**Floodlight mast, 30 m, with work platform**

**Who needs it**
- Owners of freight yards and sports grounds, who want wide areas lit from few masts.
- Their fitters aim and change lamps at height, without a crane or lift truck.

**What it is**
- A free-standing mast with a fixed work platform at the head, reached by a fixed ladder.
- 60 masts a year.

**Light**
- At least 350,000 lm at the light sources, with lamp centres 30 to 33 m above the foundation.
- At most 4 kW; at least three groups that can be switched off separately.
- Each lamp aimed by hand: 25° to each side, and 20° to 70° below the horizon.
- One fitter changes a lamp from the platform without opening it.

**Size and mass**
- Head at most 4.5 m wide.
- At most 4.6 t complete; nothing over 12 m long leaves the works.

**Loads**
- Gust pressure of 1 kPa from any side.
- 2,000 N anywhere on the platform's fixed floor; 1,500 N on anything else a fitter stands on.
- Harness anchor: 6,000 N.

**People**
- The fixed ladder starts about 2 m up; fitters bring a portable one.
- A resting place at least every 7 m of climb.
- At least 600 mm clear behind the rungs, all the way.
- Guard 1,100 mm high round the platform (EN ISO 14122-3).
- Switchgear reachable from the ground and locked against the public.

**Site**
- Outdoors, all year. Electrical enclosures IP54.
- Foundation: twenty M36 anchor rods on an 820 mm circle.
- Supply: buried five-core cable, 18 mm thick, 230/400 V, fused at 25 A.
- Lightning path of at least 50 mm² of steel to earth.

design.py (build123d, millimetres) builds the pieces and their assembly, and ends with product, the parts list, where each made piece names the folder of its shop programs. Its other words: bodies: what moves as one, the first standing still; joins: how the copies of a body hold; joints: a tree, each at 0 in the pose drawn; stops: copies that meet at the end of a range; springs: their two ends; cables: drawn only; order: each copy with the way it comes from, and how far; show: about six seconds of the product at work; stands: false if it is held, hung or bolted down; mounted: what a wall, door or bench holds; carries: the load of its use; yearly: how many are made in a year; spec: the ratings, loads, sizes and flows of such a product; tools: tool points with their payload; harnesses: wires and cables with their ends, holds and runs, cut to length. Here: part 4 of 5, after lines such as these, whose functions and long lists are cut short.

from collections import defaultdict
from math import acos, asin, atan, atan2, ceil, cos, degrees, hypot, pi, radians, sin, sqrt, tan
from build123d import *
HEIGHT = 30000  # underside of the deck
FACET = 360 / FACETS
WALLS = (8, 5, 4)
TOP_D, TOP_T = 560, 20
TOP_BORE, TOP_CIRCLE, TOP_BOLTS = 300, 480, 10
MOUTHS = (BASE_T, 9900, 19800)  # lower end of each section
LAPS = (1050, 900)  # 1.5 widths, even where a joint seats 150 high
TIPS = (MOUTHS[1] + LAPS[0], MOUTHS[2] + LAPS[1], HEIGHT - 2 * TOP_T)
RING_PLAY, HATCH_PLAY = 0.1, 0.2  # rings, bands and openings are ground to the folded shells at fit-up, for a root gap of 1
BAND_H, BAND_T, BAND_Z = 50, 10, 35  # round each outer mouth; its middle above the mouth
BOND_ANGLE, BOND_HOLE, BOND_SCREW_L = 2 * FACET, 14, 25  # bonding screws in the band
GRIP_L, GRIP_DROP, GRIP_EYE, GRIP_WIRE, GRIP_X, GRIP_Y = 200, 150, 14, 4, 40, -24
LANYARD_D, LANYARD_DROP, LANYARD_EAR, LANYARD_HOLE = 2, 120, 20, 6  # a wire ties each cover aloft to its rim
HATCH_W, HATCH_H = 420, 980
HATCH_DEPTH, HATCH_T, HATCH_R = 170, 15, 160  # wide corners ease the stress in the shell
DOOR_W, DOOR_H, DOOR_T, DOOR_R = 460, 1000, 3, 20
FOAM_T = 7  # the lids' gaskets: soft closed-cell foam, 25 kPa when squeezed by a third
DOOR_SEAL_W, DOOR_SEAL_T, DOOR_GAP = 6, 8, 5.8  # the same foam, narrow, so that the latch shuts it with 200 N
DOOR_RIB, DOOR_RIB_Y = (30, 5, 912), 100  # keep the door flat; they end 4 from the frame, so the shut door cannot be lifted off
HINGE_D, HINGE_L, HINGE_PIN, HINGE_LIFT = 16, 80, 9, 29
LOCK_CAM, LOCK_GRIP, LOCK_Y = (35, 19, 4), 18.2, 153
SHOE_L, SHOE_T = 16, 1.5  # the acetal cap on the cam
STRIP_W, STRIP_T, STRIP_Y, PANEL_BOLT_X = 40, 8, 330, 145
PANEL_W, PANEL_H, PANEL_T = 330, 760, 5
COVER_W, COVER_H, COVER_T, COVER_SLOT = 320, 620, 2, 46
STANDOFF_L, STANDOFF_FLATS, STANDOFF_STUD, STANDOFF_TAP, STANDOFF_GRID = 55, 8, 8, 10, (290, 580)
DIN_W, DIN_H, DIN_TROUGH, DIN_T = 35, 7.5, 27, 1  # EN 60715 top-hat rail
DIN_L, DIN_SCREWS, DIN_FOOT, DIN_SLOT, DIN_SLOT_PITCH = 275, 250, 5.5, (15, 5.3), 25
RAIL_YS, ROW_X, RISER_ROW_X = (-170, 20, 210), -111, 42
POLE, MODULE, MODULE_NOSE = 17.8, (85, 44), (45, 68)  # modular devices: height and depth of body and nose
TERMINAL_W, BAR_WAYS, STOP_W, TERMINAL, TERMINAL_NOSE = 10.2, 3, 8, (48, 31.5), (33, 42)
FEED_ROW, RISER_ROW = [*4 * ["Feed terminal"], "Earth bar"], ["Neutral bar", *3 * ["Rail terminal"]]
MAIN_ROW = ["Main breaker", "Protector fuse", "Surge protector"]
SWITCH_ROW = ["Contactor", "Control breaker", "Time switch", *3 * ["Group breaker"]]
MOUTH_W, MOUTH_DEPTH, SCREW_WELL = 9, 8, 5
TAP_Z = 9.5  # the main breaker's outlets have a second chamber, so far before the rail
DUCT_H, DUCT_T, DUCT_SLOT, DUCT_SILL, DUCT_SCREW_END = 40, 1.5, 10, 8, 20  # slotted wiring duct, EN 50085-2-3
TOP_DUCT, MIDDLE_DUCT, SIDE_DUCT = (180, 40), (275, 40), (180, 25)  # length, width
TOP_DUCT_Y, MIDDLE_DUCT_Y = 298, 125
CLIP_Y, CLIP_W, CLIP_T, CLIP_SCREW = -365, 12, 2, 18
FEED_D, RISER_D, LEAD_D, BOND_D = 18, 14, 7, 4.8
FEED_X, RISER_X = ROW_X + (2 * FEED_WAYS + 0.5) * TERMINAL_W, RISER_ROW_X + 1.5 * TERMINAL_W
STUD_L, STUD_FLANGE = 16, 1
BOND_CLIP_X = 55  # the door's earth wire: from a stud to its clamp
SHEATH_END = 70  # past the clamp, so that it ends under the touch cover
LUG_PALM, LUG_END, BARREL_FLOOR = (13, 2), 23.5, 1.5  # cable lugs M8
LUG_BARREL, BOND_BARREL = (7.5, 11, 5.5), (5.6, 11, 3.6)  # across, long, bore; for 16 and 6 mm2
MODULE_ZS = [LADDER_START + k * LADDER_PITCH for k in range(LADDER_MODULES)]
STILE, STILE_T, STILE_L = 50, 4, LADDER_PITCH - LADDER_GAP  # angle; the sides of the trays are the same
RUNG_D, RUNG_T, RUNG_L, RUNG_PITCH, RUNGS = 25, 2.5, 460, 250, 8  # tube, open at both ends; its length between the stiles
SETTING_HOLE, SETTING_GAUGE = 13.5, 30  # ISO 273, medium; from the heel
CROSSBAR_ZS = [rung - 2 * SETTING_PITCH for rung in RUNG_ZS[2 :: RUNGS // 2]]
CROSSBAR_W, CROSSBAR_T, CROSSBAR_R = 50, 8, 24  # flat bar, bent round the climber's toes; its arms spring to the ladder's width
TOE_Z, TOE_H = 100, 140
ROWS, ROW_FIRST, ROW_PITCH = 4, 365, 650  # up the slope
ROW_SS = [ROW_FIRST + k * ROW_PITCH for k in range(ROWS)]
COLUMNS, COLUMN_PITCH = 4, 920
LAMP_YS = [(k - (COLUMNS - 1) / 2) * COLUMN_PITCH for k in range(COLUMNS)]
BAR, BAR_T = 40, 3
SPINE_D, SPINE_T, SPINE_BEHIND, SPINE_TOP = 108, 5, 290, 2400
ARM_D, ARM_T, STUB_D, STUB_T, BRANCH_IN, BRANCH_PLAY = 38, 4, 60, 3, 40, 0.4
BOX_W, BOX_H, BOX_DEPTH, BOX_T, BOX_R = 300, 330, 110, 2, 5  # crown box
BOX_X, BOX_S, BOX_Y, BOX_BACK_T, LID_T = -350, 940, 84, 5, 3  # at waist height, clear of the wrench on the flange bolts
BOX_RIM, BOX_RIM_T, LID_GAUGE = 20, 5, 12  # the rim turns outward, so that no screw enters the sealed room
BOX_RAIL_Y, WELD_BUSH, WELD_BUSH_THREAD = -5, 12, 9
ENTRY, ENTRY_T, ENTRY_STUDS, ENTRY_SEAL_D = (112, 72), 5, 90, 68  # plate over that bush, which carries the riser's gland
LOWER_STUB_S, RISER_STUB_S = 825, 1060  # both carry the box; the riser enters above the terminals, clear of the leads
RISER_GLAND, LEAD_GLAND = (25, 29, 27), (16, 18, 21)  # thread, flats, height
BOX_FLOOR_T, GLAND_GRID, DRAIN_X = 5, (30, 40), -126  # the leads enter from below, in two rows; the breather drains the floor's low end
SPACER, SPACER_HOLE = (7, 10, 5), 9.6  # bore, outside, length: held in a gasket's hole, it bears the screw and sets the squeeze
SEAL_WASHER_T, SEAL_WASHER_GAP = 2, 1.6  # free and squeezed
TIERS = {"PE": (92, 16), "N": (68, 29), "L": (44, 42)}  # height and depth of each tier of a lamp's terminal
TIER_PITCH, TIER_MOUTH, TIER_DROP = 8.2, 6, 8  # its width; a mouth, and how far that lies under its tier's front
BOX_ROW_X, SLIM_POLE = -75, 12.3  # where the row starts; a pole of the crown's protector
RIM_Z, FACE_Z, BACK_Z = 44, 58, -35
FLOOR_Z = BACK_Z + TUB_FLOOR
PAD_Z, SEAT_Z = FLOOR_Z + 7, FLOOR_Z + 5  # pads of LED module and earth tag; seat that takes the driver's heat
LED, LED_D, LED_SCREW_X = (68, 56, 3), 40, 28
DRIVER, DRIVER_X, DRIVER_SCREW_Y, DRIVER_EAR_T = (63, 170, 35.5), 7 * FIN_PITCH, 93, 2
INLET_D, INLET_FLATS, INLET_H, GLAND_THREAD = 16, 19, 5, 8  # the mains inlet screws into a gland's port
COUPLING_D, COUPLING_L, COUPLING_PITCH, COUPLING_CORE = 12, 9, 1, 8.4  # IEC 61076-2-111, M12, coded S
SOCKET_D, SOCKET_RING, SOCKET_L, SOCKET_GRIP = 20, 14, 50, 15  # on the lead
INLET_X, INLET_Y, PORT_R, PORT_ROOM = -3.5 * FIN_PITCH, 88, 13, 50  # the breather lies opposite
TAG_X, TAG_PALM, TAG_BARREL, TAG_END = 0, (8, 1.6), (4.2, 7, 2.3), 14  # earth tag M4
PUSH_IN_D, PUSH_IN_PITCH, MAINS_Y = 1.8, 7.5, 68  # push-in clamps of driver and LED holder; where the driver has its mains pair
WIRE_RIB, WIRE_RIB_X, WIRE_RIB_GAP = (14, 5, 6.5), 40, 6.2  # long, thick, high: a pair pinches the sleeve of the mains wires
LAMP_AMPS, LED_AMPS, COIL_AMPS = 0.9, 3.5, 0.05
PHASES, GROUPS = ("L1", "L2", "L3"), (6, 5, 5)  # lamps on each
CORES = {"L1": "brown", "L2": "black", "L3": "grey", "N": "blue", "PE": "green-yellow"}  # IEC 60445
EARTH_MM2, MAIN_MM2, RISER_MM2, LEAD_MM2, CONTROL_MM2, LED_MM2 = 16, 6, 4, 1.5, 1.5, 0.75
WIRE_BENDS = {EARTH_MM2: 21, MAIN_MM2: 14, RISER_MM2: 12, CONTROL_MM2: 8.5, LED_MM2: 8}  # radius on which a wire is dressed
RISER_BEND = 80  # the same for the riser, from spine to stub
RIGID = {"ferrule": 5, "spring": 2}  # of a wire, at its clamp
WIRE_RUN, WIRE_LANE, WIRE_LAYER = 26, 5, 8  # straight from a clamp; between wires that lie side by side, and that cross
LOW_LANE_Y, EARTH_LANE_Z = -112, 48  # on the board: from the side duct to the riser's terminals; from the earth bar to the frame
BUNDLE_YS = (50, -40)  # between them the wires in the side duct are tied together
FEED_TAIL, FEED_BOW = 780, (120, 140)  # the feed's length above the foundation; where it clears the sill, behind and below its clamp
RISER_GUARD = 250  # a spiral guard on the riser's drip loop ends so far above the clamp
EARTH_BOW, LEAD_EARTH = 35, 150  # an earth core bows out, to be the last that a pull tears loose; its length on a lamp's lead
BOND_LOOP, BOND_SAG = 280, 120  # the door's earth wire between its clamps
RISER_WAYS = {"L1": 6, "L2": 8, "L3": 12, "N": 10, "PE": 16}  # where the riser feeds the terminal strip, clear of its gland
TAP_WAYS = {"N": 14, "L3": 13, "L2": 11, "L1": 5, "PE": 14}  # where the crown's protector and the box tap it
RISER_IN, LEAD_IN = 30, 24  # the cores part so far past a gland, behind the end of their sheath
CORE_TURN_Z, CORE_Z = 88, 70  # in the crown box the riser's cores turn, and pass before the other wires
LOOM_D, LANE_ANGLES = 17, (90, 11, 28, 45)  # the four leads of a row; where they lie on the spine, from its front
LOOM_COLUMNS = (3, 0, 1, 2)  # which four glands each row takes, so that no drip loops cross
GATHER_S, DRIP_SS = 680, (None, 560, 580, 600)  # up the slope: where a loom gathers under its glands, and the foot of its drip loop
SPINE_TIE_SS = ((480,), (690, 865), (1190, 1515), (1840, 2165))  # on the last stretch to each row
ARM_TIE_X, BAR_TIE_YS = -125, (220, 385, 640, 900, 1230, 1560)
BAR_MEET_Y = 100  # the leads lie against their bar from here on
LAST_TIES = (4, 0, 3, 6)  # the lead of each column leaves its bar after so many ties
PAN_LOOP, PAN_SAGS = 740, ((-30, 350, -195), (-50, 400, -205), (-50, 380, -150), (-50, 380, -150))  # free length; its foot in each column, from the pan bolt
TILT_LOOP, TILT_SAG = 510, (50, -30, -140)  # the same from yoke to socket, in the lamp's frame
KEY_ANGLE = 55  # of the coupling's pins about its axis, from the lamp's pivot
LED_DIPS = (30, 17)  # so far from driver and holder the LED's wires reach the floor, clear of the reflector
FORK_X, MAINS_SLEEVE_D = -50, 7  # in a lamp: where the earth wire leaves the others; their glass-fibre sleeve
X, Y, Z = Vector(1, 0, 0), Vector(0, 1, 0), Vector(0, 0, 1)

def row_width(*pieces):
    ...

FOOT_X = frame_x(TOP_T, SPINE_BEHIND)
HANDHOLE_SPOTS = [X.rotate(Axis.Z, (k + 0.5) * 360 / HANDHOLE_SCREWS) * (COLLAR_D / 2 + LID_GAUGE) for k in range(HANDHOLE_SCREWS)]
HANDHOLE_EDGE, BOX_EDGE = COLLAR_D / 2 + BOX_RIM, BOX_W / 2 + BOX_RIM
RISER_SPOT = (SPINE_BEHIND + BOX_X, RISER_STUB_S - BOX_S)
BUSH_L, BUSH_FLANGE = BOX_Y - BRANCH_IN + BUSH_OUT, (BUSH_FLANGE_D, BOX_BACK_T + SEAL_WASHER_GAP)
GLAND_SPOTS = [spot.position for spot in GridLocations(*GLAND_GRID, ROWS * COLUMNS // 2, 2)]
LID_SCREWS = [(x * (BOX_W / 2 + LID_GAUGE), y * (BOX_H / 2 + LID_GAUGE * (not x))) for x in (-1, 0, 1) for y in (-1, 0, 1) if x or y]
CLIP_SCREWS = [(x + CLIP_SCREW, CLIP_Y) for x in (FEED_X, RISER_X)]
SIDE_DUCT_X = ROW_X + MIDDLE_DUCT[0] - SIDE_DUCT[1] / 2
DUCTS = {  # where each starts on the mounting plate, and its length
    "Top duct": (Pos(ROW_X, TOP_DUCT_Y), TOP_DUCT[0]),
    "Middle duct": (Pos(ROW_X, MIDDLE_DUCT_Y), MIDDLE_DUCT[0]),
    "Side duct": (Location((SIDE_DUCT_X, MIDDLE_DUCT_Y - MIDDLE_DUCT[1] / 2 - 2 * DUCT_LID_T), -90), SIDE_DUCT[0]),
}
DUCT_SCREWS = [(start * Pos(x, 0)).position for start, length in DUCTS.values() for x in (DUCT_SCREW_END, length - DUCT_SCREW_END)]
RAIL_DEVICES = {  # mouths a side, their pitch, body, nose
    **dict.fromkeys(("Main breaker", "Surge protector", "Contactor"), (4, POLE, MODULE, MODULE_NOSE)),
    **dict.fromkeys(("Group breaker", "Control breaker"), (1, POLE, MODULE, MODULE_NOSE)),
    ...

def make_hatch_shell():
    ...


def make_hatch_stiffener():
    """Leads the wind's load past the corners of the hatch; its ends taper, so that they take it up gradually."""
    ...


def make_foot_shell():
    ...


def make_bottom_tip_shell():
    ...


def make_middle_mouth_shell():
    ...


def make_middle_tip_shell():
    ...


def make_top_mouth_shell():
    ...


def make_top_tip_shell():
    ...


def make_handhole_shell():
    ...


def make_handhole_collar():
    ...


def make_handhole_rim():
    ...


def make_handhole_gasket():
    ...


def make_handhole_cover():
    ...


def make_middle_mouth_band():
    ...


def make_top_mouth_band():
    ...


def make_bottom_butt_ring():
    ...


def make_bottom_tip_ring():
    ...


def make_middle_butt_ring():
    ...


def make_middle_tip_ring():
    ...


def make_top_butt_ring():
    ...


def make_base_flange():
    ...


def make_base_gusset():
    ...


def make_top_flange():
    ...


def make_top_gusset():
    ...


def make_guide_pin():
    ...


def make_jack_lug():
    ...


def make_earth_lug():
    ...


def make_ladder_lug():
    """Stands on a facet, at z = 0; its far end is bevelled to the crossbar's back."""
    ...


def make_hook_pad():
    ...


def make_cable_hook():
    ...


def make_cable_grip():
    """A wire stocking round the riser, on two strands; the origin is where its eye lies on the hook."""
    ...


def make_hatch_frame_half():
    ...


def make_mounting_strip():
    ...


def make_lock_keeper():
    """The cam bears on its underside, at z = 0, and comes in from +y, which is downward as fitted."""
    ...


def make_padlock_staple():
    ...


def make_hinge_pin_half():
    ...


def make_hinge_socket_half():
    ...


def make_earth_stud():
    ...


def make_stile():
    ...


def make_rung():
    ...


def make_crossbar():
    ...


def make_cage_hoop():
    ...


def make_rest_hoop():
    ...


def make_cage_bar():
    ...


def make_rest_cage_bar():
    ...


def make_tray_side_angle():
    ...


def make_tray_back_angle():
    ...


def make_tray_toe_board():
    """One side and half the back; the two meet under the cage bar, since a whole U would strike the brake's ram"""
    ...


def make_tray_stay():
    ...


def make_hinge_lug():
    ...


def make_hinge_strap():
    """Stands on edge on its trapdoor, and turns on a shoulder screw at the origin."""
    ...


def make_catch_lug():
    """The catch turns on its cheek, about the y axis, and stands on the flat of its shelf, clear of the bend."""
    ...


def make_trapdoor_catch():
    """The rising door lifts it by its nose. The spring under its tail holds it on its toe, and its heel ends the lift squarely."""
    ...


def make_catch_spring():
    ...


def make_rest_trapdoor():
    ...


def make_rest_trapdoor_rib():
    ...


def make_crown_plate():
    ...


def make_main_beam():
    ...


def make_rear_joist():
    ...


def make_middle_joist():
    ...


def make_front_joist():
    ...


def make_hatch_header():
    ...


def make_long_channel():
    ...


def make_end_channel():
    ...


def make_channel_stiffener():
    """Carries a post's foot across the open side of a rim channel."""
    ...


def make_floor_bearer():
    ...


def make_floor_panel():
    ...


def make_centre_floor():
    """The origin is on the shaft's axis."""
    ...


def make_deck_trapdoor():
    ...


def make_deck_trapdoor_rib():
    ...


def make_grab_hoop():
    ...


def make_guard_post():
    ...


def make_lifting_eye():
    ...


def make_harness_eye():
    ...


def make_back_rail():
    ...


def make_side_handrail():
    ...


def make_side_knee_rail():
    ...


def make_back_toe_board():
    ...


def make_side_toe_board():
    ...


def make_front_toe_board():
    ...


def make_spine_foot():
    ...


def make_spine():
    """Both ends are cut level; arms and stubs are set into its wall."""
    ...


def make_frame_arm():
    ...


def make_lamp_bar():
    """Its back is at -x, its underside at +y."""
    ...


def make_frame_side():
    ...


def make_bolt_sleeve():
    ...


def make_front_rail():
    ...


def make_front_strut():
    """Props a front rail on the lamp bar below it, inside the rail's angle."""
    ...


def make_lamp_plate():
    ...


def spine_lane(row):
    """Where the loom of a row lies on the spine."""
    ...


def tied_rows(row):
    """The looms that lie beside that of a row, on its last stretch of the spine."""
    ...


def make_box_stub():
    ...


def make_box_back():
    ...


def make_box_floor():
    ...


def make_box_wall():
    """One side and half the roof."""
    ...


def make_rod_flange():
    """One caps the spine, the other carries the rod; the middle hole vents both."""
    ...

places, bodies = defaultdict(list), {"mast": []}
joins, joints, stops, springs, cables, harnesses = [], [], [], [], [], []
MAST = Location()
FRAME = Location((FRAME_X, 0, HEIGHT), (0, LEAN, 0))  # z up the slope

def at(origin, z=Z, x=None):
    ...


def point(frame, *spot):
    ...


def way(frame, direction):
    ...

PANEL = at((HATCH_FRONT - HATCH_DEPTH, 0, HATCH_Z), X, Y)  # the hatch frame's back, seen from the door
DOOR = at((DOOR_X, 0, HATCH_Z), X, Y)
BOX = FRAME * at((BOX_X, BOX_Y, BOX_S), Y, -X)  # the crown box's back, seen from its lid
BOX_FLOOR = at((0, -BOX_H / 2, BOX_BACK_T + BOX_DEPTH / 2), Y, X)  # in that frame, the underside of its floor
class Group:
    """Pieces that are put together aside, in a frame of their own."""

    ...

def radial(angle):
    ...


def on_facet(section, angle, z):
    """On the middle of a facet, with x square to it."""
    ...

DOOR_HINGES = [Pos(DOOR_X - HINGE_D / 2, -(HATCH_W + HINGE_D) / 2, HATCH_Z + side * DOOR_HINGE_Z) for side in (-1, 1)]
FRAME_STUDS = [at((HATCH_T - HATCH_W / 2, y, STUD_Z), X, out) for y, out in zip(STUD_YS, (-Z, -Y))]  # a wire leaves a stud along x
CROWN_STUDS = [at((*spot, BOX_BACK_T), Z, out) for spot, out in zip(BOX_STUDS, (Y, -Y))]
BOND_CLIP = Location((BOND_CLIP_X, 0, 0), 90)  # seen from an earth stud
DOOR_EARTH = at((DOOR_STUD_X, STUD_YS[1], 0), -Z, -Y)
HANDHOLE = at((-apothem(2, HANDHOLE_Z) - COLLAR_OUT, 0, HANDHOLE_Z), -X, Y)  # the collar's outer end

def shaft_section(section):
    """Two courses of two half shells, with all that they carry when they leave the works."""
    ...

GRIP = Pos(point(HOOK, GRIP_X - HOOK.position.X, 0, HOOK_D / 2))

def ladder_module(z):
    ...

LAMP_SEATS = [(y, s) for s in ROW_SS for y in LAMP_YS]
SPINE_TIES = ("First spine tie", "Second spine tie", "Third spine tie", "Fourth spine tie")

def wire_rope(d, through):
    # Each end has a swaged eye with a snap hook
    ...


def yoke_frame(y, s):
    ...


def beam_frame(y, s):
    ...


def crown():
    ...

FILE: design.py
def din_rail(group, y, z, rows):
    """A rail on a plate, and rows of devices that start at x, each between two end stops."""
    loaded = Group(f"rail {len(places['DIN rail']) + 1}", group.frame * Pos(0, y, z))
    rail = loaded.put("DIN rail", MAST)
    for x, devices in rows:
        x -= STOP_W
        for piece, width in [("End stop", STOP_W), *[(device, row_width(device)) for device in devices], ("End stop", STOP_W)]:
            loaded.put(piece, Pos(x + width / 2, 0, DIN_H), X, DIN_L, clamp=rail if piece == "End stop" else [])  # each also clips on and off from the front
            x += width
    group.take(loaded, Z, BOX_DEPTH + DIN_W)
    group.put("Screw M5", [Pos(side * DIN_SCREWS / 2, y, z + DIN_T) for side in (-1, 1)], Z, BOX_DEPTH + DIN_W)


def earth_lug(group, piece, stud):
    group.put(piece, stud * Pos(0, 0, STUD_FLANGE), way(stud, Z), 2 * STUD_L)
    group.put("Flange nut M8", stud * Pos(0, 0, STUD_FLANGE + LUG_PALM[1]), way(stud, Z), 2 * STUD_L)


def bond_clip(group, stud):
    group.put("Bond clip", stud * BOND_CLIP, way(stud, Z), 2 * STUD_L)
    group.put("Flange nut M5", stud * BOND_CLIP * Pos(CLIP_SCREW, 0, CLIP_T), way(stud, Z), 2 * STUD_L)


def input_board():
    board = Group("input board", PANEL)
    board.put("Mounting plate", MAST)
    din_rail(board, RAIL_YS[0], PANEL_T, [(ROW_X, FEED_ROW), (RISER_ROW_X, RISER_ROW)])
    din_rail(board, RAIL_YS[1], PANEL_T, [(ROW_X, MAIN_ROW)])
    din_rail(board, RAIL_YS[2], PANEL_T, [(ROW_X, SWITCH_ROW)])
    for piece, (start, _) in DUCTS.items():
        board.put(piece, start * Pos(0, 0, PANEL_T))
    board.put("Screw M4", [Pos(spot + Z * (PANEL_T + DUCT_T)) for spot in DUCT_SCREWS])
    board.put("Feed clip", Pos(FEED_X, CLIP_Y, PANEL_T))
    board.put("Riser clip", Pos(RISER_X, CLIP_Y, PANEL_T))
    board.put("Screw M5", [Pos(*spot, PANEL_T + CLIP_T) for spot in CLIP_SCREWS])
    board.put("Standoff", [spot * Pos(0, 0, PANEL_T) for spot in GridLocations(*STANDOFF_GRID, 2, 2)])
    for piece, (start, _) in DUCTS.items():
        board.put(f"{piece} lid", start * Pos(0, 0, PANEL_T + DUCT_H), snap=[f"{piece}-1"])
    return board


def hatch_door():
    door = Group("hatch door", DOOR, "door")
    leaf = door.put("Hatch door", MAST)
    door.put("Hinge socket half", [DOOR.inverse() * hinge for hinge in DOOR_HINGES], -Z, weld=leaf)
    door.put("Earth stud", DOOR_EARTH, -Z, weld=leaf)
    door.put("Weld stud", DOOR_EARTH * BOND_CLIP * Pos(CLIP_SCREW, 0, 0), -Z, weld=leaf)
    door.put("Door rib", [at((side * DOOR_RIB_Y, -DOOR_RIB[2] / 2, -DOOR_RIB[0] / 2), Y, Z) for side in (-1, 1)], -Z, weld=leaf)
    earth_lug(door, "Bond lug", DOOR_EARTH)
    bond_clip(door, DOOR_EARTH)
    door.put("Door gasket", Pos(0, 0, -DOOR_SEAL_T), -Z, glue=leaf)
    barrel = door.put("Lock barrel", Pos(LOCK_Y, 0, DOOR_T))
    door.put("Lock nut", at((LOCK_Y, 0, 0), -Z, X), -Z)
    plug = door.put("Lock plug", Pos(LOCK_Y, 0, DOOR_T), -Z, body="lock")
    door.put("Cam shoe", Pos(LOCK_Y, 0, DOOR_T), X, 2 * SHOE_L, body="lock")
    overhang = (DOOR_W - HATCH_W - HINGE_D) / 2
    swing = round(270 - 2 * degrees(atan2(overhang, HINGE_D / 2)), 1)  # until its edge meets the frame
    joints.append({"name": "door", "type": "hinge", "on": "mast", "moves": "door", "at": DOOR_HINGES[0].position, "axis": -Z, "range": [0, swing], "after": {"lock": 90}, "holds_by": "hand", "lifts_off": True})
    joints.append({"name": "lock", "type": "hinge", "on": "door", "moves": "lock", "at": point(DOOR, LOCK_Y, 0, 0), "axis": -X, "range": [0, 90], "holds_by": barrel + plug})
    stops.append({"joint": "door", "at": swing, "between": leaf + ["Hatch frame half-2"]})
    return door


def close_lid(group, gasket, lid, z, spots, edge):
    """On a rim at z. Gasket and spacers stay with the lid, and the lid on its lanyard, so that none can drop when it is opened."""
    cover = Group(lid.lower(), group.frame * Pos(0, 0, z + SPACER[2]))
    sheet = cover.put(lid, MAST)
    cover.put(gasket, Pos(0, 0, -FOAM_T), -Z, glue=sheet)
    cover.put("Spacer", [Pos(Vector(spot) - Z * SPACER[2]) for spot in spots], -Z)
    group.take(cover, Z, BOX_RIM)
    group.put("Lid screw", [Pos(Vector(spot) + Z * (z + SPACER[2] + LID_T)) for spot in spots], Z, BOX_RIM)
    ear, sag = Vector(edge + LANYARD_EAR / 2, 0, z), Vector(LANYARD_EAR / 2, -LANYARD_DROP, SPACER[2])
    loop = [(ear + Z * SPACER[2], Z), (ear + sag / 2 + Z * LANYARD_EAR, -Y), (ear + sag, -Z), (ear + sag / 2 - Z * LANYARD_EAR, Y), (ear, Z)]
    wire_rope(LANYARD_D, [[group.body, point(group.frame, spot), way(group.frame, heading)] for spot, heading in loop])


def fit_crown_box(box):
    drain = BOX_FLOOR * at((DRAIN_X, 0, 0), -Z, X)
    box.put("Breather seal", drain, -Y, GLAND_THREAD)
    box.put("Box breather", drain * Pos(0, 0, SEAL_WASHER_GAP), -Y, 2 * GLAND_THREAD)
    box.put("Lead gland", [BOX_FLOOR * at(spot, -Z, Y) for spot in GLAND_SPOTS], -Y, 2 * GLAND_THREAD)
    din_rail(box, BOX_RAIL_Y, BOX_BACK_T + WELD_BUSH, [(BOX_ROW_X, ["Terminal strip", "Crown protector"])])
    for piece, stud in zip(("Cable lug", "Bond lug"), CROWN_STUDS):
        earth_lug(box, piece, stud)


def riser_entry(box):
    """A draw cord brings the riser out of the lined stub; seal, plate and gland are then slipped over its end."""
    reach, entry = BOX_DEPTH + BOX_Y, Pos(*RISER_SPOT, BUSH_FLANGE[1] + ENTRY_T)
    box.put("Stub bush", Pos(*RISER_SPOT), Z, reach)
    box.put("Gland seal", Pos(*RISER_SPOT, BOX_BACK_T), Z, reach)
    box.put("Gland plate", entry * Pos(0, 0, -ENTRY_T), Z, reach)
    box.put("Flange nut M5", [entry * spot for spot in GridLocations(ENTRY_STUDS, 0, 2, 1)], Z, reach)
    box.put("Riser gland", entry, Z, reach)


def erect():
    # On site the shaft is joined and its ladder bolted on while it lies on trestles
    mast, tip = Group("mast"), []
    for section in range(len(WALLS)):
        group, low, high = shaft_section(section)
        mast.take(group, Z, max(LAPS) + 100)
        joins.extend([outer, inner, "press"] for outer, inner in zip(low, tip))  # a taper that jacks pull home and the weight keeps wedged
        for angle in (BOND_ANGLE, BOND_ANGLE + 180)[: len(tip)]:
            seat = on_facet(section, angle, MOUTHS[section] + BAND_Z) * Rot(0, 90, 0)
            bond = Group(f"bonding screw {len(places['Bonding screw']) + 1}", seat)
            bond.put("Bonding screw", Pos(0, 0, BOND_SCREW_L - WALLS[section]))
            bond.put("Thin nut M12", Pos(0, 0, RING_PLAY + BAND_T), -Z, BOND_SCREW_L)
            mast.take(bond, way(seat, Z), BOND_SCREW_L)
        tip = high
    for z in MODULE_ZS:  # those of the top section always take their middle holes; the others are shifted to meet them
        module = ladder_module(z)
        mast.take(module, way(module.frame, -X), 300)
        for side in (-1, 1):
            mast.bolt("Bolt M12", [point(module.frame, SETTING_GAUGE - STILE / 2, side * RUNG_L / 2, level) for level in CROSSBAR_ZS], Y * -side, STILE_T + CROSSBAR_T)
    mast.take(crown(), Z, 300)
    mast.bolt("Flange bolt", [radial(FACET + k * 360 / TOP_BOLTS) * (TOP_CIRCLE / 2) + Z * TIPS[2] for k in range(TOP_BOLTS)], -Z, 2 * TOP_T, TOE_Z + TOE_H)
    grip = mast.put("Cable grip", GRIP, rests=["Cable hook-1"])
    mast.steps[-1] = {"put": grip, "in_place": "threaded"}  # onto the riser, and hung on its hook through the handhole
    mast.frame = BOX
    riser_entry(mast)
    mast.frame = PANEL
    mast.take(input_board(), Z, 2 * HATCH_DEPTH)
    mast.put("Plate bolt", [spot * Pos(0, 0, PANEL_T) for spot in GridLocations(2 * PANEL_BOLT_X, 2 * STRIP_Y, 2, 2)], Z, 2 * HATCH_DEPTH)
    for piece, stud in zip(("Cable lug", "Bond lug"), FRAME_STUDS):
        earth_lug(mast, piece, stud)
    bond_clip(mast, FRAME_STUDS[1])
    mast.frame = BOX
    close_lid(mast, "Box gasket", "Box lid", BOX_BACK_T + BOX_DEPTH + BOX_RIM_T, LID_SCREWS, BOX_EDGE)
    mast.frame = HANDHOLE
    close_lid(mast, "Handhole gasket", "Handhole cover", BOX_RIM_T, HANDHOLE_SPOTS, HANDHOLE_EDGE)
    mast.frame = PANEL
    mast.put("Touch cover", Pos(0, 0, PANEL_T + STANDOFF_L), Z, HATCH_DEPTH)
    mast.put("Screw M5", [spot * Pos(0, 0, PANEL_T + STANDOFF_L + COVER_T) for spot in GridLocations(*STANDOFF_GRID, 2, 2)], Z, HATCH_DEPTH)
    mast.take(hatch_door(), path=[Y * (HINGE_LIFT + 5), Z * 100], turn={"at": DOOR_HINGES[0].position, "axis": -Z, "angle": 90})  # hung open
    return mast.steps


order = erect()


# ---------------------------------------------------------------- wiring
# Supply: 230/400 V, 50 Hz, 25 A, from the buried feed, 5 x 6 mm2, which has fuses of 25 A at its source, to terminals X1 to X4 and earth bar X5.
# X1 to X3 > fuses F1 > lightning protector F2, with its neutral straight from X4, so that no lightning current passes a breaker.
# X1 to X4 > main breaker Q1 > contactor K1 > group breakers Q2 to Q4 > terminals X7 to X9; Q1 > neutral bar X6.
# L1 at Q1's second chamber > control breaker Q5 > time switch K2 (three-wire: it switches its own supply) > coil of K1 > X6.
# X5 to X9 > riser, 5 x 4 mm2 > terminal strip X10 > crown protector F3, and > sixteen leads, 3 x 1.5 mm2: 6, 5 and 5 on L1, L2 and L3.
# Each lead > its socket > lamp inlet > driver, 230 V 0.9 A > LED module, 54 V 3.5 A.
# X5 > F2 and hatch frame; frame > door; X10 and F3 > a stud each in the crown box; each lead's third core > its lamp housing.
terminals = {}
STRIP_PHASES = [phase for phase, lamps in zip(PHASES, GROUPS) for _ in range(lamps)]
AMPS = {core: round(lamps * LAMP_AMPS, 1) for core, lamps in zip(CORES, (*GROUPS, max(GROUPS), 0))}


def place_of(copy):
    piece, _, number = copy.rpartition("-")
    return places[piece][int(number) - 1]


def wire_end(by, on, spot, **more):
    """The wire leaves along the z axis of spot."""
    return {"on": on, "by": by, "at": spot.position, "out": way(spot, Z), "row": way(spot, X), **more}


def mouth(copy, k, side, height=None, level=None):
    """The floor of a rail device's lower or upper mouth, counted from the left."""
    ways, pitch, body, _ = RAIL_DEVICES[copy.rpartition("-")[0]]
    return place_of(copy) * at(((k - (ways - 1) / 2) * pitch, side * ((height or body[0]) / 2 - MOUTH_DEPTH), level or body[1] / 2), Y * side, X)


def tier_mouth(tier, k, side):
    height, depth = TIERS[tier]
    return mouth("Terminal strip-1", k, side, height, depth - TIER_DROP)


def gland_middle(gland):
    return Z * (gland[2] - GLAND_THREAD) / 2


def strip_clamp(core, ways):
    return f"X10:{ways[core]} {'L' if core in PHASES else core}"


def mark_terminals():
    """Each clamp takes one wire, which has a ferrule and a sleeve with the clamp's mark."""
    devices = {  # the marks of the lower and of the upper clamps
        **{f"X{k}": (f"Feed terminal-{k}", "1 3", "2 4") for k in (1, 2, 3, 4)},
        "X5": ("Earth bar-1", "1 3 5", "2 4 6"),
        "X6": ("Neutral bar-1", "1 3 5", "2 4 6"),
        **{f"X{6 + k}": (f"Rail terminal-{k}", "1", "2") for k in (1, 2, 3)},
        "Q1": ("Main breaker-1", "1 3 5 7", "2 4 6 8"),
        **{f"Q{1 + k}": (f"Group breaker-{k}", "2", "1") for k in (1, 2, 3)},
        "Q5": ("Control breaker-1", "1", "2"),
        "K1": ("Contactor-1", "1 3 5 A2", "2 4 6 A1"),
        "K2": ("Time switch-1", "N", "L 14"),
        "F1": ("Protector fuse-1", "1 3 5", "2 4 6"),
        "F2": ("Surge protector-1", "N PE", "N' L3 L2 L1"),
        "F3": ("Crown protector-1", "", "N L3 L2 L1"),
    }
    for tag, (copy, *rows) in devices.items():
        for side, marks in zip((-1, 1), rows):
            terminals.update({f"{tag}:{mark}": wire_end("ferrule", copy, mouth(copy, k, side)) for k, mark in enumerate(marks.split())})
    terminals["Q1:2 rear"] = wire_end("ferrule", "Main breaker-1", mouth("Main breaker-1", 0, 1, level=TAP_Z))
    terminals["F3:PE"] = wire_end("ferrule", "Crown protector-1", mouth("Crown protector-1", 3, -1))
    terminals.update({f"X10:{k + 1} {tier}": wire_end("ferrule", "Terminal strip-1", tier_mouth(tier, k, 1)) for tier in TIERS for k in range(len(STRIP_PHASES))})
    lugs = {"frame": "Cable lug-2", "jamb": "Bond lug-2", "protector stud": "Cable lug-1", "box stud": "Bond lug-1", "door": "Bond lug-3"}
    for k, (name, lug) in enumerate(lugs.items(), 1):
        barrel = LUG_BARREL if lug.startswith("Cable") else BOND_BARREL
        terminals[name] = wire_end("ring M8", f"Earth stud-{k}", place_of(lug) * at((LUG_END, 0, barrel[0] / 2), X, Z), drawn=lug)


def dressed_length(corners, radius):
    runs = [b - a for a, b in zip(corners, corners[1:])]
    turns = [radians(a.get_angle(b)) for a, b in zip(runs, runs[1:])]
    return round(sum(run.length for run in runs) - radius * sum(2 * tan(turn / 2) - turn for turn in turns))


def easy_length(points, leaving, arriving):
    """Of an easy curve through the points."""
    return ceil(Edge.make_spline(points, [leaving, arriving]).length)


class Harness:
    """Wires and cables that are fitted together, right after a copy. Places are given in a frame of their own."""

    def __init__(self, name, after, frame=MAST):
        self.frame, self.ends, self.holds, self.runs, self.wires, self.cables = frame, {}, {}, [], [], []
        harnesses.append({"name": name, "after": after, "ends": self.ends, "holds": self.holds, "runs": self.runs, "wires": self.wires, "cables": self.cables})

    def node(self, name):
        return {**terminals, **self.ends, **self.holds}[name]

    def spot(self, name, ahead=0):
        """Where an end or hold lies, or a point straight ahead of an end."""
        node = self.node(name)
        return point(self.frame.inverse(), node["at"] + node.get("out", Vector()) * ahead)

    def hold(self, name, spot, along, **how):
        self.holds[name] = {**how, "at": point(self.frame, spot), "along": way(self.frame, along)}
        return name

    def grip(self, name, copy, spot, along):
        """A gland, clamp or stocking; spot and along are in its own frame."""
        self.holds[name] = {"by": copy, "at": point(place_of(copy), spot), "along": way(place_of(copy), along)}
        return name

    def strip(self, name, hold, beyond):
        """A sheath ends so far beyond a hold."""
        self.ends[name] = {"by": "strip", "at": self.holds[hold]["at"] + self.holds[hold]["along"] * beyond, "along": self.holds[hold]["along"]}
        self.runs.append([hold, abs(beyond), name])
        return name

    def lay(self, a, b, *points, length=None, **how):
        """A free run, in the direction in which its holds point."""
        first, last, points = self.node(a), self.node(b), [point(self.frame, spot) for spot in points]
        leaving, arriving = first.get("along", first.get("out")), last["along"] if "along" in last else -last["out"]
        self.runs.append({"via": [a, length or easy_length([first["at"], *points, last["at"]], leaving, arriving), *points, b], **how})
        return b

    def dress(self, a, b, radius, corners, duct=None):
        """A run that is bent by hand along the corners."""
        tips = [self.spot(name, RIGID.get(self.node(name).get("by"), 0)) for name in (a, b)]
        length = dressed_length([tips[0], *map(Vector, corners), tips[1]], radius)
        self.runs.append({"via": [a, length, *[point(self.frame, corner) for corner in corners], b], "dressed": True, **({"in": duct} if duct else {})})

    def connect(self, net, a, b, mm2, colour=None, amps=None):
        """A single wire, H07V-K, or a cable's core. Its net begins with the name of its core."""
        self.ends.update({name: terminals[name] for name in (a, b) if name in terminals})
        core = net.split()[0]
        pins = [f"{name}.{core if self.ends[name]['by'] == 'strip' else 1}" for name in (a, b)]
        self.wires.append([net, *pins, f"{mm2} mm2 {colour or CORES[core]}", amps or AMPS[core]])

    def wire(self, net, a, b, mm2, corners, duct=None, **more):
        self.dress(a, b, WIRE_BENDS[mm2], corners, duct)
        self.connect(net, a, b, mm2, **more)


def wire_board():
    """On the bench, before the lids go on. The protector's wires stay short, and out of the ducts."""
    board = Harness("Input board", "Standoff-1", PANEL)
    front, rear = [PANEL_T + DIN_H + level for level in (MODULE[1] / 2, TAP_Z)]
    bundle = [board.hold(name, (SIDE_DUCT_X, y, (front + rear) / 2), -Y) for name, y in zip(("bundle top", "bundle foot"), BUNDLE_YS)]
    board.lay(*bundle, cover="ties", **{"in": "Side duct-1"})

    def direct(net, a, b, mm2=MAIN_MM2, layer=0, **more):
        board.wire(net, a, b, mm2, [board.spot(name, WIRE_RUN) + Z * layer * WIRE_LAYER for name in (a, b)], **more)

    def arch(net, a, b, lane):
        top = board.spot(a, WIRE_RUN + lane * WIRE_LANE)
        board.wire(net, a, b, MAIN_MM2, [top, (board.spot(b).X, top.Y, top.Z)])

    def into_duct(name, y, lane, z):
        """From a clamp through the slot before it, to a lane of the duct at y."""
        start = board.spot(name, 1.5 * MOUTH_DEPTH)
        wall = y + (1 if start.Y > y else -1) * (MIDDLE_DUCT[1] / 2 - WIRE_LANE)
        return [start, (start.X, wall, z)] * (abs(start.Z - z) > 1) + [(start.X, y + lane * WIRE_LANE, z)]

    def ducted(net, a, b, mm2, y, lane, z, **more):
        board.wire(net, a, b, mm2, into_duct(a, y, lane, z) + into_duct(b, y, lane, z)[::-1], **more)

    def down_the_side(net, a, b, mm2, lane, z, **more):
        """Six wires lie side by side in the middle duct, and turn into the side duct in two layers of three."""
        across = (lane + (1.5 if z == front else -1.5)) * WIRE_LANE
        start, end, x, high, low = board.spot(a), board.spot(b), SIDE_DUCT_X + lane * WIRE_LANE, MIDDLE_DUCT_Y + across, LOW_LANE_Y - across
        board.dress(a, "bundle top", WIRE_BENDS[mm2], [(start.X, high, start.Z), (x, high, z)], "Middle duct-1")
        board.dress("bundle foot", b, WIRE_BENDS[mm2], [(x, low, z), (end.X, low, end.Z)])
        board.connect(net, a, b, mm2, **more)

    for k, phase in enumerate(PHASES):
        inlet, outlet = 2 * k + 1, 2 * k + 2
        direct(f"{phase} feed", f"X{k + 1}:2", f"Q1:{inlet}")
        direct(f"{phase} feed", f"X{k + 1}:4", f"F1:{inlet}", layer=-1)
        arch(f"{phase} fused", f"F1:{outlet}", f"F2:{phase}", 1 - k)
        direct(f"{phase} main", f"Q1:{outlet}", f"K1:{inlet}")
        ducted(f"{phase} switched", f"K1:{outlet}", f"Q{k + 2}:1", MAIN_MM2, TOP_DUCT_Y, 2, rear + k * (front - rear) / 2, duct="Top duct-1")
        down_the_side(f"{phase} lamps", f"Q{k + 2}:2", f"X{k + 7}:2", RISER_MM2, k - 1, front)
    direct("N feed", "X4:2", "Q1:7")
    direct("N feed", "X4:4", "F2:N", layer=-1)
    direct("PE", "X5:6", "F2:PE", EARTH_MM2)
    down_the_side("N lamps", "Q1:8", "X6:2", MAIN_MM2, -1, rear)
    ducted("L1 main", "Q1:2 rear", "Q5:1", MAIN_MM2, MIDDLE_DUCT_Y, -2, rear, amps=COIL_AMPS, duct="Middle duct-1")  # only Q1 protects it
    ducted("L1 control", "Q5:2", "K2:L", CONTROL_MM2, TOP_DUCT_Y, -1.5, front, colour="red", amps=COIL_AMPS)
    ducted("L1 coil", "K2:14", "K1:A1", CONTROL_MM2, TOP_DUCT_Y, -0.5, front, colour="red", amps=COIL_AMPS, duct="Top duct-1")
    down_the_side("N lamps", "K1:A2", "X6:4", CONTROL_MM2, 0, rear, amps=COIL_AMPS)
    down_the_side("N lamps", "K2:N", "X6:6", CONTROL_MM2, 1, rear, amps=COIL_AMPS)


def five_cores(kind, d, a, b, nets):
    return {"kind": kind, "d": d, "from": a, "to": b, "cores": [[net, core, core, colour, AMPS[core]] for net, (core, colour) in zip(nets, CORES.items())]}


def fan_out(harness, clip, d, nets, clamps, mm2):
    """A cable comes up through its clamp on the board; its cores spread to the terminals above."""
    harness.grip("clamp", clip, (0, 0, CLIP_T + d / 2), -Y)
    start = harness.spot(harness.strip("foot", "clamp", -SHEATH_END))
    for net, clamp in zip(nets, clamps):
        before = harness.spot(clamp, WIRE_RUN)
        bow = [start + Y * WIRE_RUN, (before.X, start.Y + WIRE_RUN, start.Z + EARTH_BOW)]
        harness.wire(net, "foot", clamp, mm2, [*(bow if net == "PE" else [start + Y * WIRE_RUN / 2]), before])


def wire_feed():
    feed, nets = Harness("Feed", "Plate bolt-1", PANEL), [core + " feed" * (core != "PE") for core in CORES]
    fan_out(feed, "Feed clip-1", FEED_D, nets, [f"X{k + 1}:1" for k in range(len(CORES))], MAIN_MM2)
    feed.ends["duct"] = {"by": "open", "at": Vector(0, FEED_X, 0), "out": Z}  # it goes on through the foundation
    feed.lay("clamp", "duct", feed.spot("clamp") - Z * FEED_BOW[0] - Y * FEED_BOW[1], length=FEED_TAIL, cover="spiral")
    feed.cables.append(five_cores(f"5x{MAIN_MM2} buried power cable 0.6/1 kV", FEED_D, "duct", "foot", nets))

def wire_riser():
    """Hauled up the standing shaft, hung by its grip, and cut to length at the foot, where a loop sheds what runs down it."""
    riser, nets = Harness("Riser", "Plate bolt-1", PANEL), [core + " lamps" * (core != "PE") for core in CORES]
    fan_out(riser, "Riser clip-1", RISER_D, nets, ("X7:1", "X8:1", "X9:1", "X6:3", "X5:5"), RISER_MM2)
    riser.frame = MAST
    clamp = riser.spot("clamp")
    riser.grip("grip", "Cable grip-1", (0, 0, -GRIP_DROP - RISER_D), Z)
    riser.grip("gland", "Riser gland-1", gland_middle(RISER_GLAND), Z)
    grip = riser.spot("grip")
    plumb = Vector(grip.X, grip.Y, clamp.Z)
    radius = (clamp - plumb).length / 2
    guard = riser.hold("guard", plumb + Z * RISER_GUARD, Z)
    riser.lay("clamp", guard, (clamp + plumb) / 2 - Z * radius, plumb, length=round(pi * radius + RISER_GUARD), cover="spiral")
    riser.lay(guard, "grip", length=round(grip.Z - riser.spot(guard).Z, 1))
    spine = FRAME * Pos(-SPINE_BEHIND, 0, 0)
    corners = [point(GRIP, 0, GRIP_Y, 0), Vector(FOOT_X, 0, HEIGHT + TOP_T), point(spine, 0, 0, RISER_STUB_S)]
    length = dressed_length([grip, *corners, riser.spot("gland")], RISER_BEND)
    riser.lay("grip", "gland", *corners[:2], point(spine, 0, 0, RISER_STUB_S - RISER_BEND), length=length, cover="spiral")  # guards it in the holes of crown plate and foot
    riser.frame = BOX
    start = riser.spot(riser.strip("head", "gland", (RISER_GLAND[2] + GLAND_THREAD) / 2 + RISER_IN))
    for net, core in zip(nets, CORES):
        clamp = strip_clamp(core, RISER_WAYS)
        before = riser.spot(clamp, WIRE_RUN)
        long_way = [(before.X, start.Y, CORE_TURN_Z), (before.X, start.Y, before.Z)]  # gives the earth core its slack
        corners = long_way if core == "PE" else [(before.X, before.Y + WIRE_RUN / 2, CORE_Z), before]
        riser.wire(net, "head", clamp, RISER_MM2, [(start.X, start.Y, CORE_TURN_Z), *corners])
    riser.cables.append(five_cores(f"5x{RISER_MM2} flexible PUR cable 450/750 V", RISER_D, "foot", "head", nets))


def wire_earths():
    earth = Harness("Frame earth", "Cable lug-2", PANEL)
    bar, lug = earth.spot("X5:2"), earth.spot("frame")
    earth.wire("PE", "X5:2", "frame", EARTH_MM2, [(bar.X, lug.Y, EARTH_LANE_Z), (lug.X, lug.Y, EARTH_LANE_Z)])
    bond = Harness("Door bond", "Bond clip-1", PANEL)
    bond.ends.update({name: terminals[name] for name in ("jamb", "door")})
    for k, (name, heading) in enumerate((("jamb clamp", -Y), ("door clamp", Y)), 1):
        bond.grip(name, f"Bond clip-{k}", (0, 0, CLIP_T + BOND_D / 2), heading)
    for name in ("door", "door clamp"):  # bolted on once the door hangs open
        bond.node(name)["after"] = "@hatch door"
    bond.lay("jamb", "jamb clamp", length=BOND_CLIP_X - LUG_END)
    bond.lay("jamb clamp", "door clamp", (bond.spot("jamb clamp") + bond.spot("door clamp")) / 2 - Y * BOND_SAG, length=BOND_LOOP)
    bond.lay("door clamp", "door", length=BOND_CLIP_X - LUG_END)
    bond.wires.append(["PE", "jamb.1", "door.1", f"{MAIN_MM2} mm2 flex {CORES['PE']}"])


def wire_crown_box():
    box = Harness("Crown box", "Bond lug-1", BOX)
    for lane, core in enumerate(("N", *PHASES[::-1])):
        a, b = strip_clamp(core, TAP_WAYS), f"F3:{core}"
        start, top = box.spot(a, WIRE_RUN), box.spot(b, WIRE_RUN + lane * WIRE_LANE)
        box.wire(f"{core} lamps", a, b, RISER_MM2, [start] * (core != "N") + [(start.X, top.Y, top.Z), top])
    for a, b, mm2 in (("F3:PE", "protector stud", EARTH_MM2), (strip_clamp("PE", TAP_WAYS), "box stud", MAIN_MM2)):
        box.wire("PE", a, b, mm2, [box.spot(a, WIRE_RUN * 2 / 3), box.spot(b, WIRE_RUN / 3)])


def strip_way(n):
    """Which gland and which terminal of the crown box lamp n has, counted from 0."""
    row, column = divmod(n - 1, COLUMNS)
    return COLUMNS * LOOM_COLUMNS[row] + column


def lamp_cores(n):
    """Net, core, pin of the M12 coupling (IEC 61076-2-111, coded S), colour and current."""
    return [[f"{STRIP_PHASES[strip_way(n)]} lamps", "L", "1", CORES["L1"], LAMP_AMPS], ["N lamps", "N", "3", CORES["N"], LAMP_AMPS], ["PE", "PE", "PE", CORES["PE"], 0]]


def land_lead(loom, n):
    """In the crown box, from a lead's gland to its terminal."""
    k, seal = strip_way(n), LEAD_GLAND[2] - LEAD_D / 2
    gland = loom.grip(f"box gland {k + 1}", f"Lead gland-{k + 1}", Z * seal, Z)
    sheath = loom.strip(f"sheath {n}", gland, -seal - GLAND_THREAD - LEAD_IN)
    pair, earth = f"X10:{k + 1} out", f"X10:{k + 1} PE out"
    loom.ends[pair] = wire_end("ferrule", "Terminal strip-1", tier_mouth("N", k, -1), pins={tier: tier_mouth(tier, k, -1).position for tier in "LN"})
    loom.ends[earth] = wire_end("ferrule", "Terminal strip-1", tier_mouth("PE", k, -1))
    bow = (loom.spot(earth) + loom.spot(sheath)) / 2 - X * EARTH_BOW
    loom.lay(pair, sheath)
    loom.lay(earth, sheath, (bow.X, bow.Y, BOX_BACK_T + WELD_BUSH), length=LEAD_EARTH)
    for clamp, (net, core, _, colour, amps) in zip((f"{pair}.L", f"{pair}.N", f"{earth}.1"), lamp_cores(n)):
        loom.wires.append([net, clamp, f"{sheath}.{core}", f"{LEAD_MM2} mm2 flex {colour}", amps])
    return gland


def wire_row(row):
    """The four leads of a row are tied into a loom, which follows spine, arm and bar. Ties on arms and bars are of weatherproof PA66."""
    s, lamps = ROW_SS[row], range(COLUMNS * row + 1, COLUMNS * (row + 1) + 1)
    loom = Harness(f"Row {row + 1} leads", f"Lead socket-{len(LAMP_SEATS)}", BOX)
    for n in lamps:
        cord_grip = place_of(f"Lead socket-{n}") * Location((0, 0, 2 * COUPLING_PITCH - COUPLING_L + SOCKET_L), KEY_ANGLE)
        loom.ends[f"lamp {n}"] = wire_end("M12 power 3", f"Lamp inlet-{n}", cord_grip, drawn=f"Lead socket-{n}", fitted_in_place=True)
    glands = [land_lead(loom, n) for n in lamps]
    loom.frame = FRAME
    under = sum(map(loom.spot, glands), Vector()) / COLUMNS
    last, lane, up = loom.hold("gather", (under.X, under.Y, GATHER_S), -Z), spine_lane(row) - X * SPINE_BEHIND, s > BOX_S
    drip = [((under.X + lane.X) / 2, (under.Y + lane.Y) / 2, DRIP_SS[row])] * up
    for other in [other for other in range(ROWS) if row in tied_rows(other)]:
        for k, level in enumerate(SPINE_TIE_SS[other], 1):
            band = f"{SPINE_TIES[other]}-{k}"
            hold = loom.hold(f"spine {level}", lane + Z * level, Z if up else -Z, by=band, after=band, row=way(FRAME, spine_lane(row).normalized()))
            last = loom.lay(last, hold, *drip * (last == "gather"), cover="ties")
    loom.lay(last, loom.hold("arm", (ARM_TIE_X, 0, s - (ARM_D + LOOM_D) / 2), X, tie=f"Frame arm-{row + 1}"), cover="ties")
    ties, behind = {}, Vector(-(BAR + LEAD_D) / 2, 0, s)
    for side in (-1, 1):
        ties[side], needed = ["arm"], max(count for count, y in zip(LAST_TIES, LAMP_YS) if y * side > 0)
        for k, y in enumerate(BAR_TIE_YS[:needed]):
            hold = loom.hold(f"bar {side * y}", behind + Y * side * y, Y * side, tie=f"Lamp bar-{row + 1}")
            ties[side].append(loom.lay(ties[side][-1], hold, *[behind + Y * side * BAR_MEET_Y] * (k == 0)))
    for n, y, gland, last_tie, sag in zip(lamps, LAMP_YS, glands, LAST_TIES, PAN_SAGS):
        socket, lamp = f"lamp {n}", beam_frame(y, s)
        loom.lay(gland, "gather")
        yoke = loom.grip(f"yoke {n}", f"Yoke gland-{n}", gland_middle(LEAD_GLAND), -Z)
        loom.lay(ties[1 if y > 0 else -1][last_tie], yoke, point(FRAME.inverse() * yoke_frame(y, s), sag), length=PAN_LOOP)
        loom.lay(yoke, socket, point(FRAME.inverse() * lamp, TILT_SAG), length=TILT_LOOP)
        loom.cables.append({"kind": f"3x{LEAD_MM2} flexible UV-proof PUR cable, light grey", "d": LEAD_D, "from": f"sheath {n}", "to": socket, "cores": lamp_cores(n)})


def wire_lamp(n):
    """Behind the reflector. The pad of the earth tag and the seat of the driver's case are left bare of paint."""
    lamp, driver = beam_frame(*LAMP_SEATS[n - 1]), f"LED driver-{n}"
    case, level = DRIVER_X - DRIVER[0] / 2, SEAT_Z + DRIVER[2] / 2
    mains = Harness(f"Lamp {n} mains", f"Screw M4-{n}", lamp)
    mains.ends["inlet"] = wire_end("lead", f"Lamp inlet-{n}", lamp * at((INLET_X, INLET_Y, BACK_Z + GLAND_THREAD), Z, Y), pitch=COUPLING_CORE / 2)
    mains.ends["driver"] = wire_end("spring", driver, lamp * at((case, MAINS_Y, level), -X, Y), pitch=PUSH_IN_PITCH)
    mains.ends["earth"] = wire_end("ring M4", f"Lamp housing-{n}", place_of(f"Earth tag-{n}") * at((TAG_END, 0, TAG_BARREL[0] / 2), X, Z), drawn=f"Earth tag-{n}")
    mains.lay("inlet", mains.hold("fork", (FORK_X, INLET_Y, level), X))
    mains.lay("fork", "earth")
    mains.lay("fork", mains.hold("ribs", (WIRE_RIB_X, MAINS_Y, FLOOR_Z + MAINS_SLEEVE_D / 2), X, by=f"Lamp housing-{n}"), cover="white sleeve")
    mains.lay("ribs", "driver", cover="white sleeve")
    for clamp, (net, _, pin, colour, amps) in zip(("driver.L", "driver.N", "earth.1"), lamp_cores(n)):
        mains.wires.append([net, f"inlet.{pin}", clamp, f"{LEAD_MM2} mm2 silicone {colour}", amps])
    led = Harness(f"Lamp {n} LED", f"LED module-{n}", lamp)
    led.ends["driver"] = wire_end("spring", driver, lamp * at((case, 0, level), -X, Y), pitch=PUSH_IN_PITCH)
    led.ends["holder"] = wire_end("spring", f"LED module-{n}", lamp * at((LED[0] / 2, 0, PAD_Z + LED[2] / 2), X, Y), pitch=PUSH_IN_PITCH)
    floor = FLOOR_Z + MAINS_SLEEVE_D / 2
    dips = [[led.spot(name, WIRE_LAYER), (led.spot(name, reach).X, 0, floor)] for name, reach in zip(("driver", "holder"), LED_DIPS)]
    led.dress("driver", "holder", WIRE_BENDS[LED_MM2], dips[0] + dips[1][::-1])
    led.wires.extend([f"LED{sign}", f"driver.{pin}", f"holder.{pin}", f"{LED_MM2} mm2 silicone {colour}", LED_AMPS] for pin, sign, colour in ((1, "+", "red"), (2, "-", "black")))


def wire_mast():
    mark_terminals()
    wire_board()
    wire_feed()
    wire_earths()
    wire_riser()
    wire_crown_box()
    for row in range(ROWS):
        wire_row(row)
    for n in range(len(LAMP_SEATS)):
        wire_lamp(n + 1)


wire_mast()


def copies(piece, shape):
    return [place * shape for place in places[piece]]


if __name__ == "__main__":
    assembly = Compound(children=[
        *copies("Base flange", make_base_flange()),  # Base flange
        *copies("Hatch shell", make_hatch_shell()),  # Hatch shell
        *copies("Foot shell", make_foot_shell()),  # Foot shell
        *copies("Bottom tip shell", make_bottom_tip_shell()),  # Bottom tip shell
        *copies("Base gusset", make_base_gusset()),  # Base gusset
        *copies("Hatch frame half", make_hatch_frame_half()),  # Hatch frame half
        *copies("Mounting strip", make_mounting_strip()),  # Mounting strip
        *copies("Lock keeper", make_lock_keeper()),  # Lock keeper
        *copies("Padlock staple", make_padlock_staple()),  # Padlock staple
        *copies("Earth stud", make_earth_stud()),  # Earth stud
        *copies("Hinge pin half", make_hinge_pin_half()),  # Hinge pin half
        *copies("Earth lug", make_earth_lug()),  # Earth lug
        *copies("Jack lug", make_jack_lug()),  # Jack lug
        *copies("Hatch stiffener", make_hatch_stiffener()),  # Hatch stiffener
        *copies("Middle mouth band", make_middle_mouth_band()),  # Middle mouth band
        *copies("Top mouth band", make_top_mouth_band()),  # Top mouth band
        *copies("Ladder lug", make_ladder_lug()),  # Ladder lug
        *copies("Middle mouth shell", make_middle_mouth_shell()),  # Middle mouth shell
        *copies("Middle tip shell", make_middle_tip_shell()),  # Middle tip shell
        *copies("Top mouth shell", make_top_mouth_shell()),  # Top mouth shell
        *copies("Top tip shell", make_top_tip_shell()),  # Top tip shell
        *copies("Handhole shell", make_handhole_shell()),  # Handhole shell
        *copies("Handhole collar", make_handhole_collar()),  # Handhole collar
        *copies("Handhole rim", make_handhole_rim()),  # Handhole rim
        *copies("Handhole gasket", make_handhole_gasket()),  # Handhole gasket
        *copies("Handhole cover", make_handhole_cover()),  # Handhole cover
        *copies("Bottom butt ring", make_bottom_butt_ring()),  # Bottom butt ring
        *copies("Bottom tip ring", make_bottom_tip_ring()),  # Bottom tip ring
        *copies("Middle butt ring", make_middle_butt_ring()),  # Middle butt ring
        *copies("Middle tip ring", make_middle_tip_ring()),  # Middle tip ring
        *copies("Top butt ring", make_top_butt_ring()),  # Top butt ring
        *copies("Top flange", make_top_flange()),  # Top flange
        *copies("Top gusset", make_top_gusset()),  # Top gusset
        *copies("Guide pin", make_guide_pin()),  # Guide pin
        *copies("Hook pad", make_hook_pad()),  # Hook pad
        *copies("Cable hook", make_cable_hook()),  # Cable hook
        *copies("Stile", make_stile()),  # Stile
        *copies("Rung", make_rung()),  # Rung
        *copies("Crossbar", make_crossbar()),  # Crossbar
        *copies("Cage hoop", make_cage_hoop()),  # Cage hoop
        *copies("Cage bar", make_cage_bar()),  # Cage bar
        *copies("Tray side angle", make_tray_side_angle()),  # Tray side angle
        *copies("Tray back angle", make_tray_back_angle()),  # Tray back angle
        *copies("Tray toe board", make_tray_toe_board()),  # Tray toe board
        *copies("Rest cage bar", make_rest_cage_bar()),  # Rest cage bar
        *copies("Rest hoop", make_rest_hoop()),  # Rest hoop
        *copies("Tray stay", make_tray_stay()),  # Tray stay
        *copies("Rest trapdoor", make_rest_trapdoor()),  # Rest trapdoor
        *copies("Rest trapdoor rib", make_rest_trapdoor_rib()),  # Rest trapdoor rib
        *copies("Hinge lug", make_hinge_lug()),  # Hinge lug
        *copies("Hinge strap", make_hinge_strap()),  # Hinge strap
        *copies("Catch lug", make_catch_lug()),  # Catch lug
        *copies("Trapdoor catch", make_trapdoor_catch()),  # Trapdoor catch
        *copies("Catch spring", make_catch_spring()),  # Catch spring
        *copies("Hinge socket half", make_hinge_socket_half()),  # Hinge socket half
        *copies("Cable grip", make_cable_grip()),  # Cable grip
        *copies("Crown plate", make_crown_plate()),  # Crown plate
        *copies("Main beam", make_main_beam()),  # Main beam
        *copies("Middle joist", make_middle_joist()),  # Middle joist
        *copies("Rear joist", make_rear_joist()),  # Rear joist
        *copies("Front joist", make_front_joist()),  # Front joist
        *copies("Hatch header", make_hatch_header()),  # Hatch header
        *copies("Long channel", make_long_channel()),  # Long channel
        *copies("End channel", make_end_channel()),  # End channel
        *copies("Channel stiffener", make_channel_stiffener()),  # Channel stiffener
        *copies("Floor bearer", make_floor_bearer()),  # Floor bearer
        *copies("Floor panel", make_floor_panel()),  # Floor panel
        *copies("Centre floor", make_centre_floor()),  # Centre floor
        *copies("Grab hoop", make_grab_hoop()),  # Grab hoop
        *copies("Guard post", make_guard_post()),  # Guard post
        *copies("Lifting eye", make_lifting_eye()),  # Lifting eye
        *copies("Harness eye", make_harness_eye()),  # Harness eye
        *copies("Deck trapdoor", make_deck_trapdoor()),  # Deck trapdoor
        *copies("Deck trapdoor rib", make_deck_trapdoor_rib()),  # Deck trapdoor rib
        *copies("Back rail", make_back_rail()),  # Back rail
        *copies("Back toe board", make_back_toe_board()),  # Back toe board
        *copies("Side knee rail", make_side_knee_rail()),  # Side knee rail
        *copies("Side handrail", make_side_handrail()),  # Side handrail
        *copies("Side toe board", make_side_toe_board()),  # Side toe board
        *copies("Front toe board", make_front_toe_board()),  # Front toe board
        *copies("Spine", make_spine()),  # Spine
        *copies("Spine foot", make_spine_foot()),  # Spine foot
        *copies("Rod flange", make_rod_flange()),  # Rod flange
        *copies("Box stub", make_box_stub()),  # Box stub
        *copies("Frame arm", make_frame_arm()),  # Frame arm
        *copies("Lamp bar", make_lamp_bar()),  # Lamp bar
        *copies("Frame side", make_frame_side()),  # Frame side
        *copies("Bolt sleeve", make_bolt_sleeve()),  # Bolt sleeve
        *copies("Front rail", make_front_rail()),  # Front rail
        *copies("Front strut", make_front_strut()),  # Front strut
        *copies("Lamp plate", make_lamp_plate()),  # Lamp plate
        *copies("Box back", make_box_back()),  # Box back
        *copies("Box floor", make_box_floor()),  # Box floor
        *copies("Box wall", make_box_wall()),  # Box wall
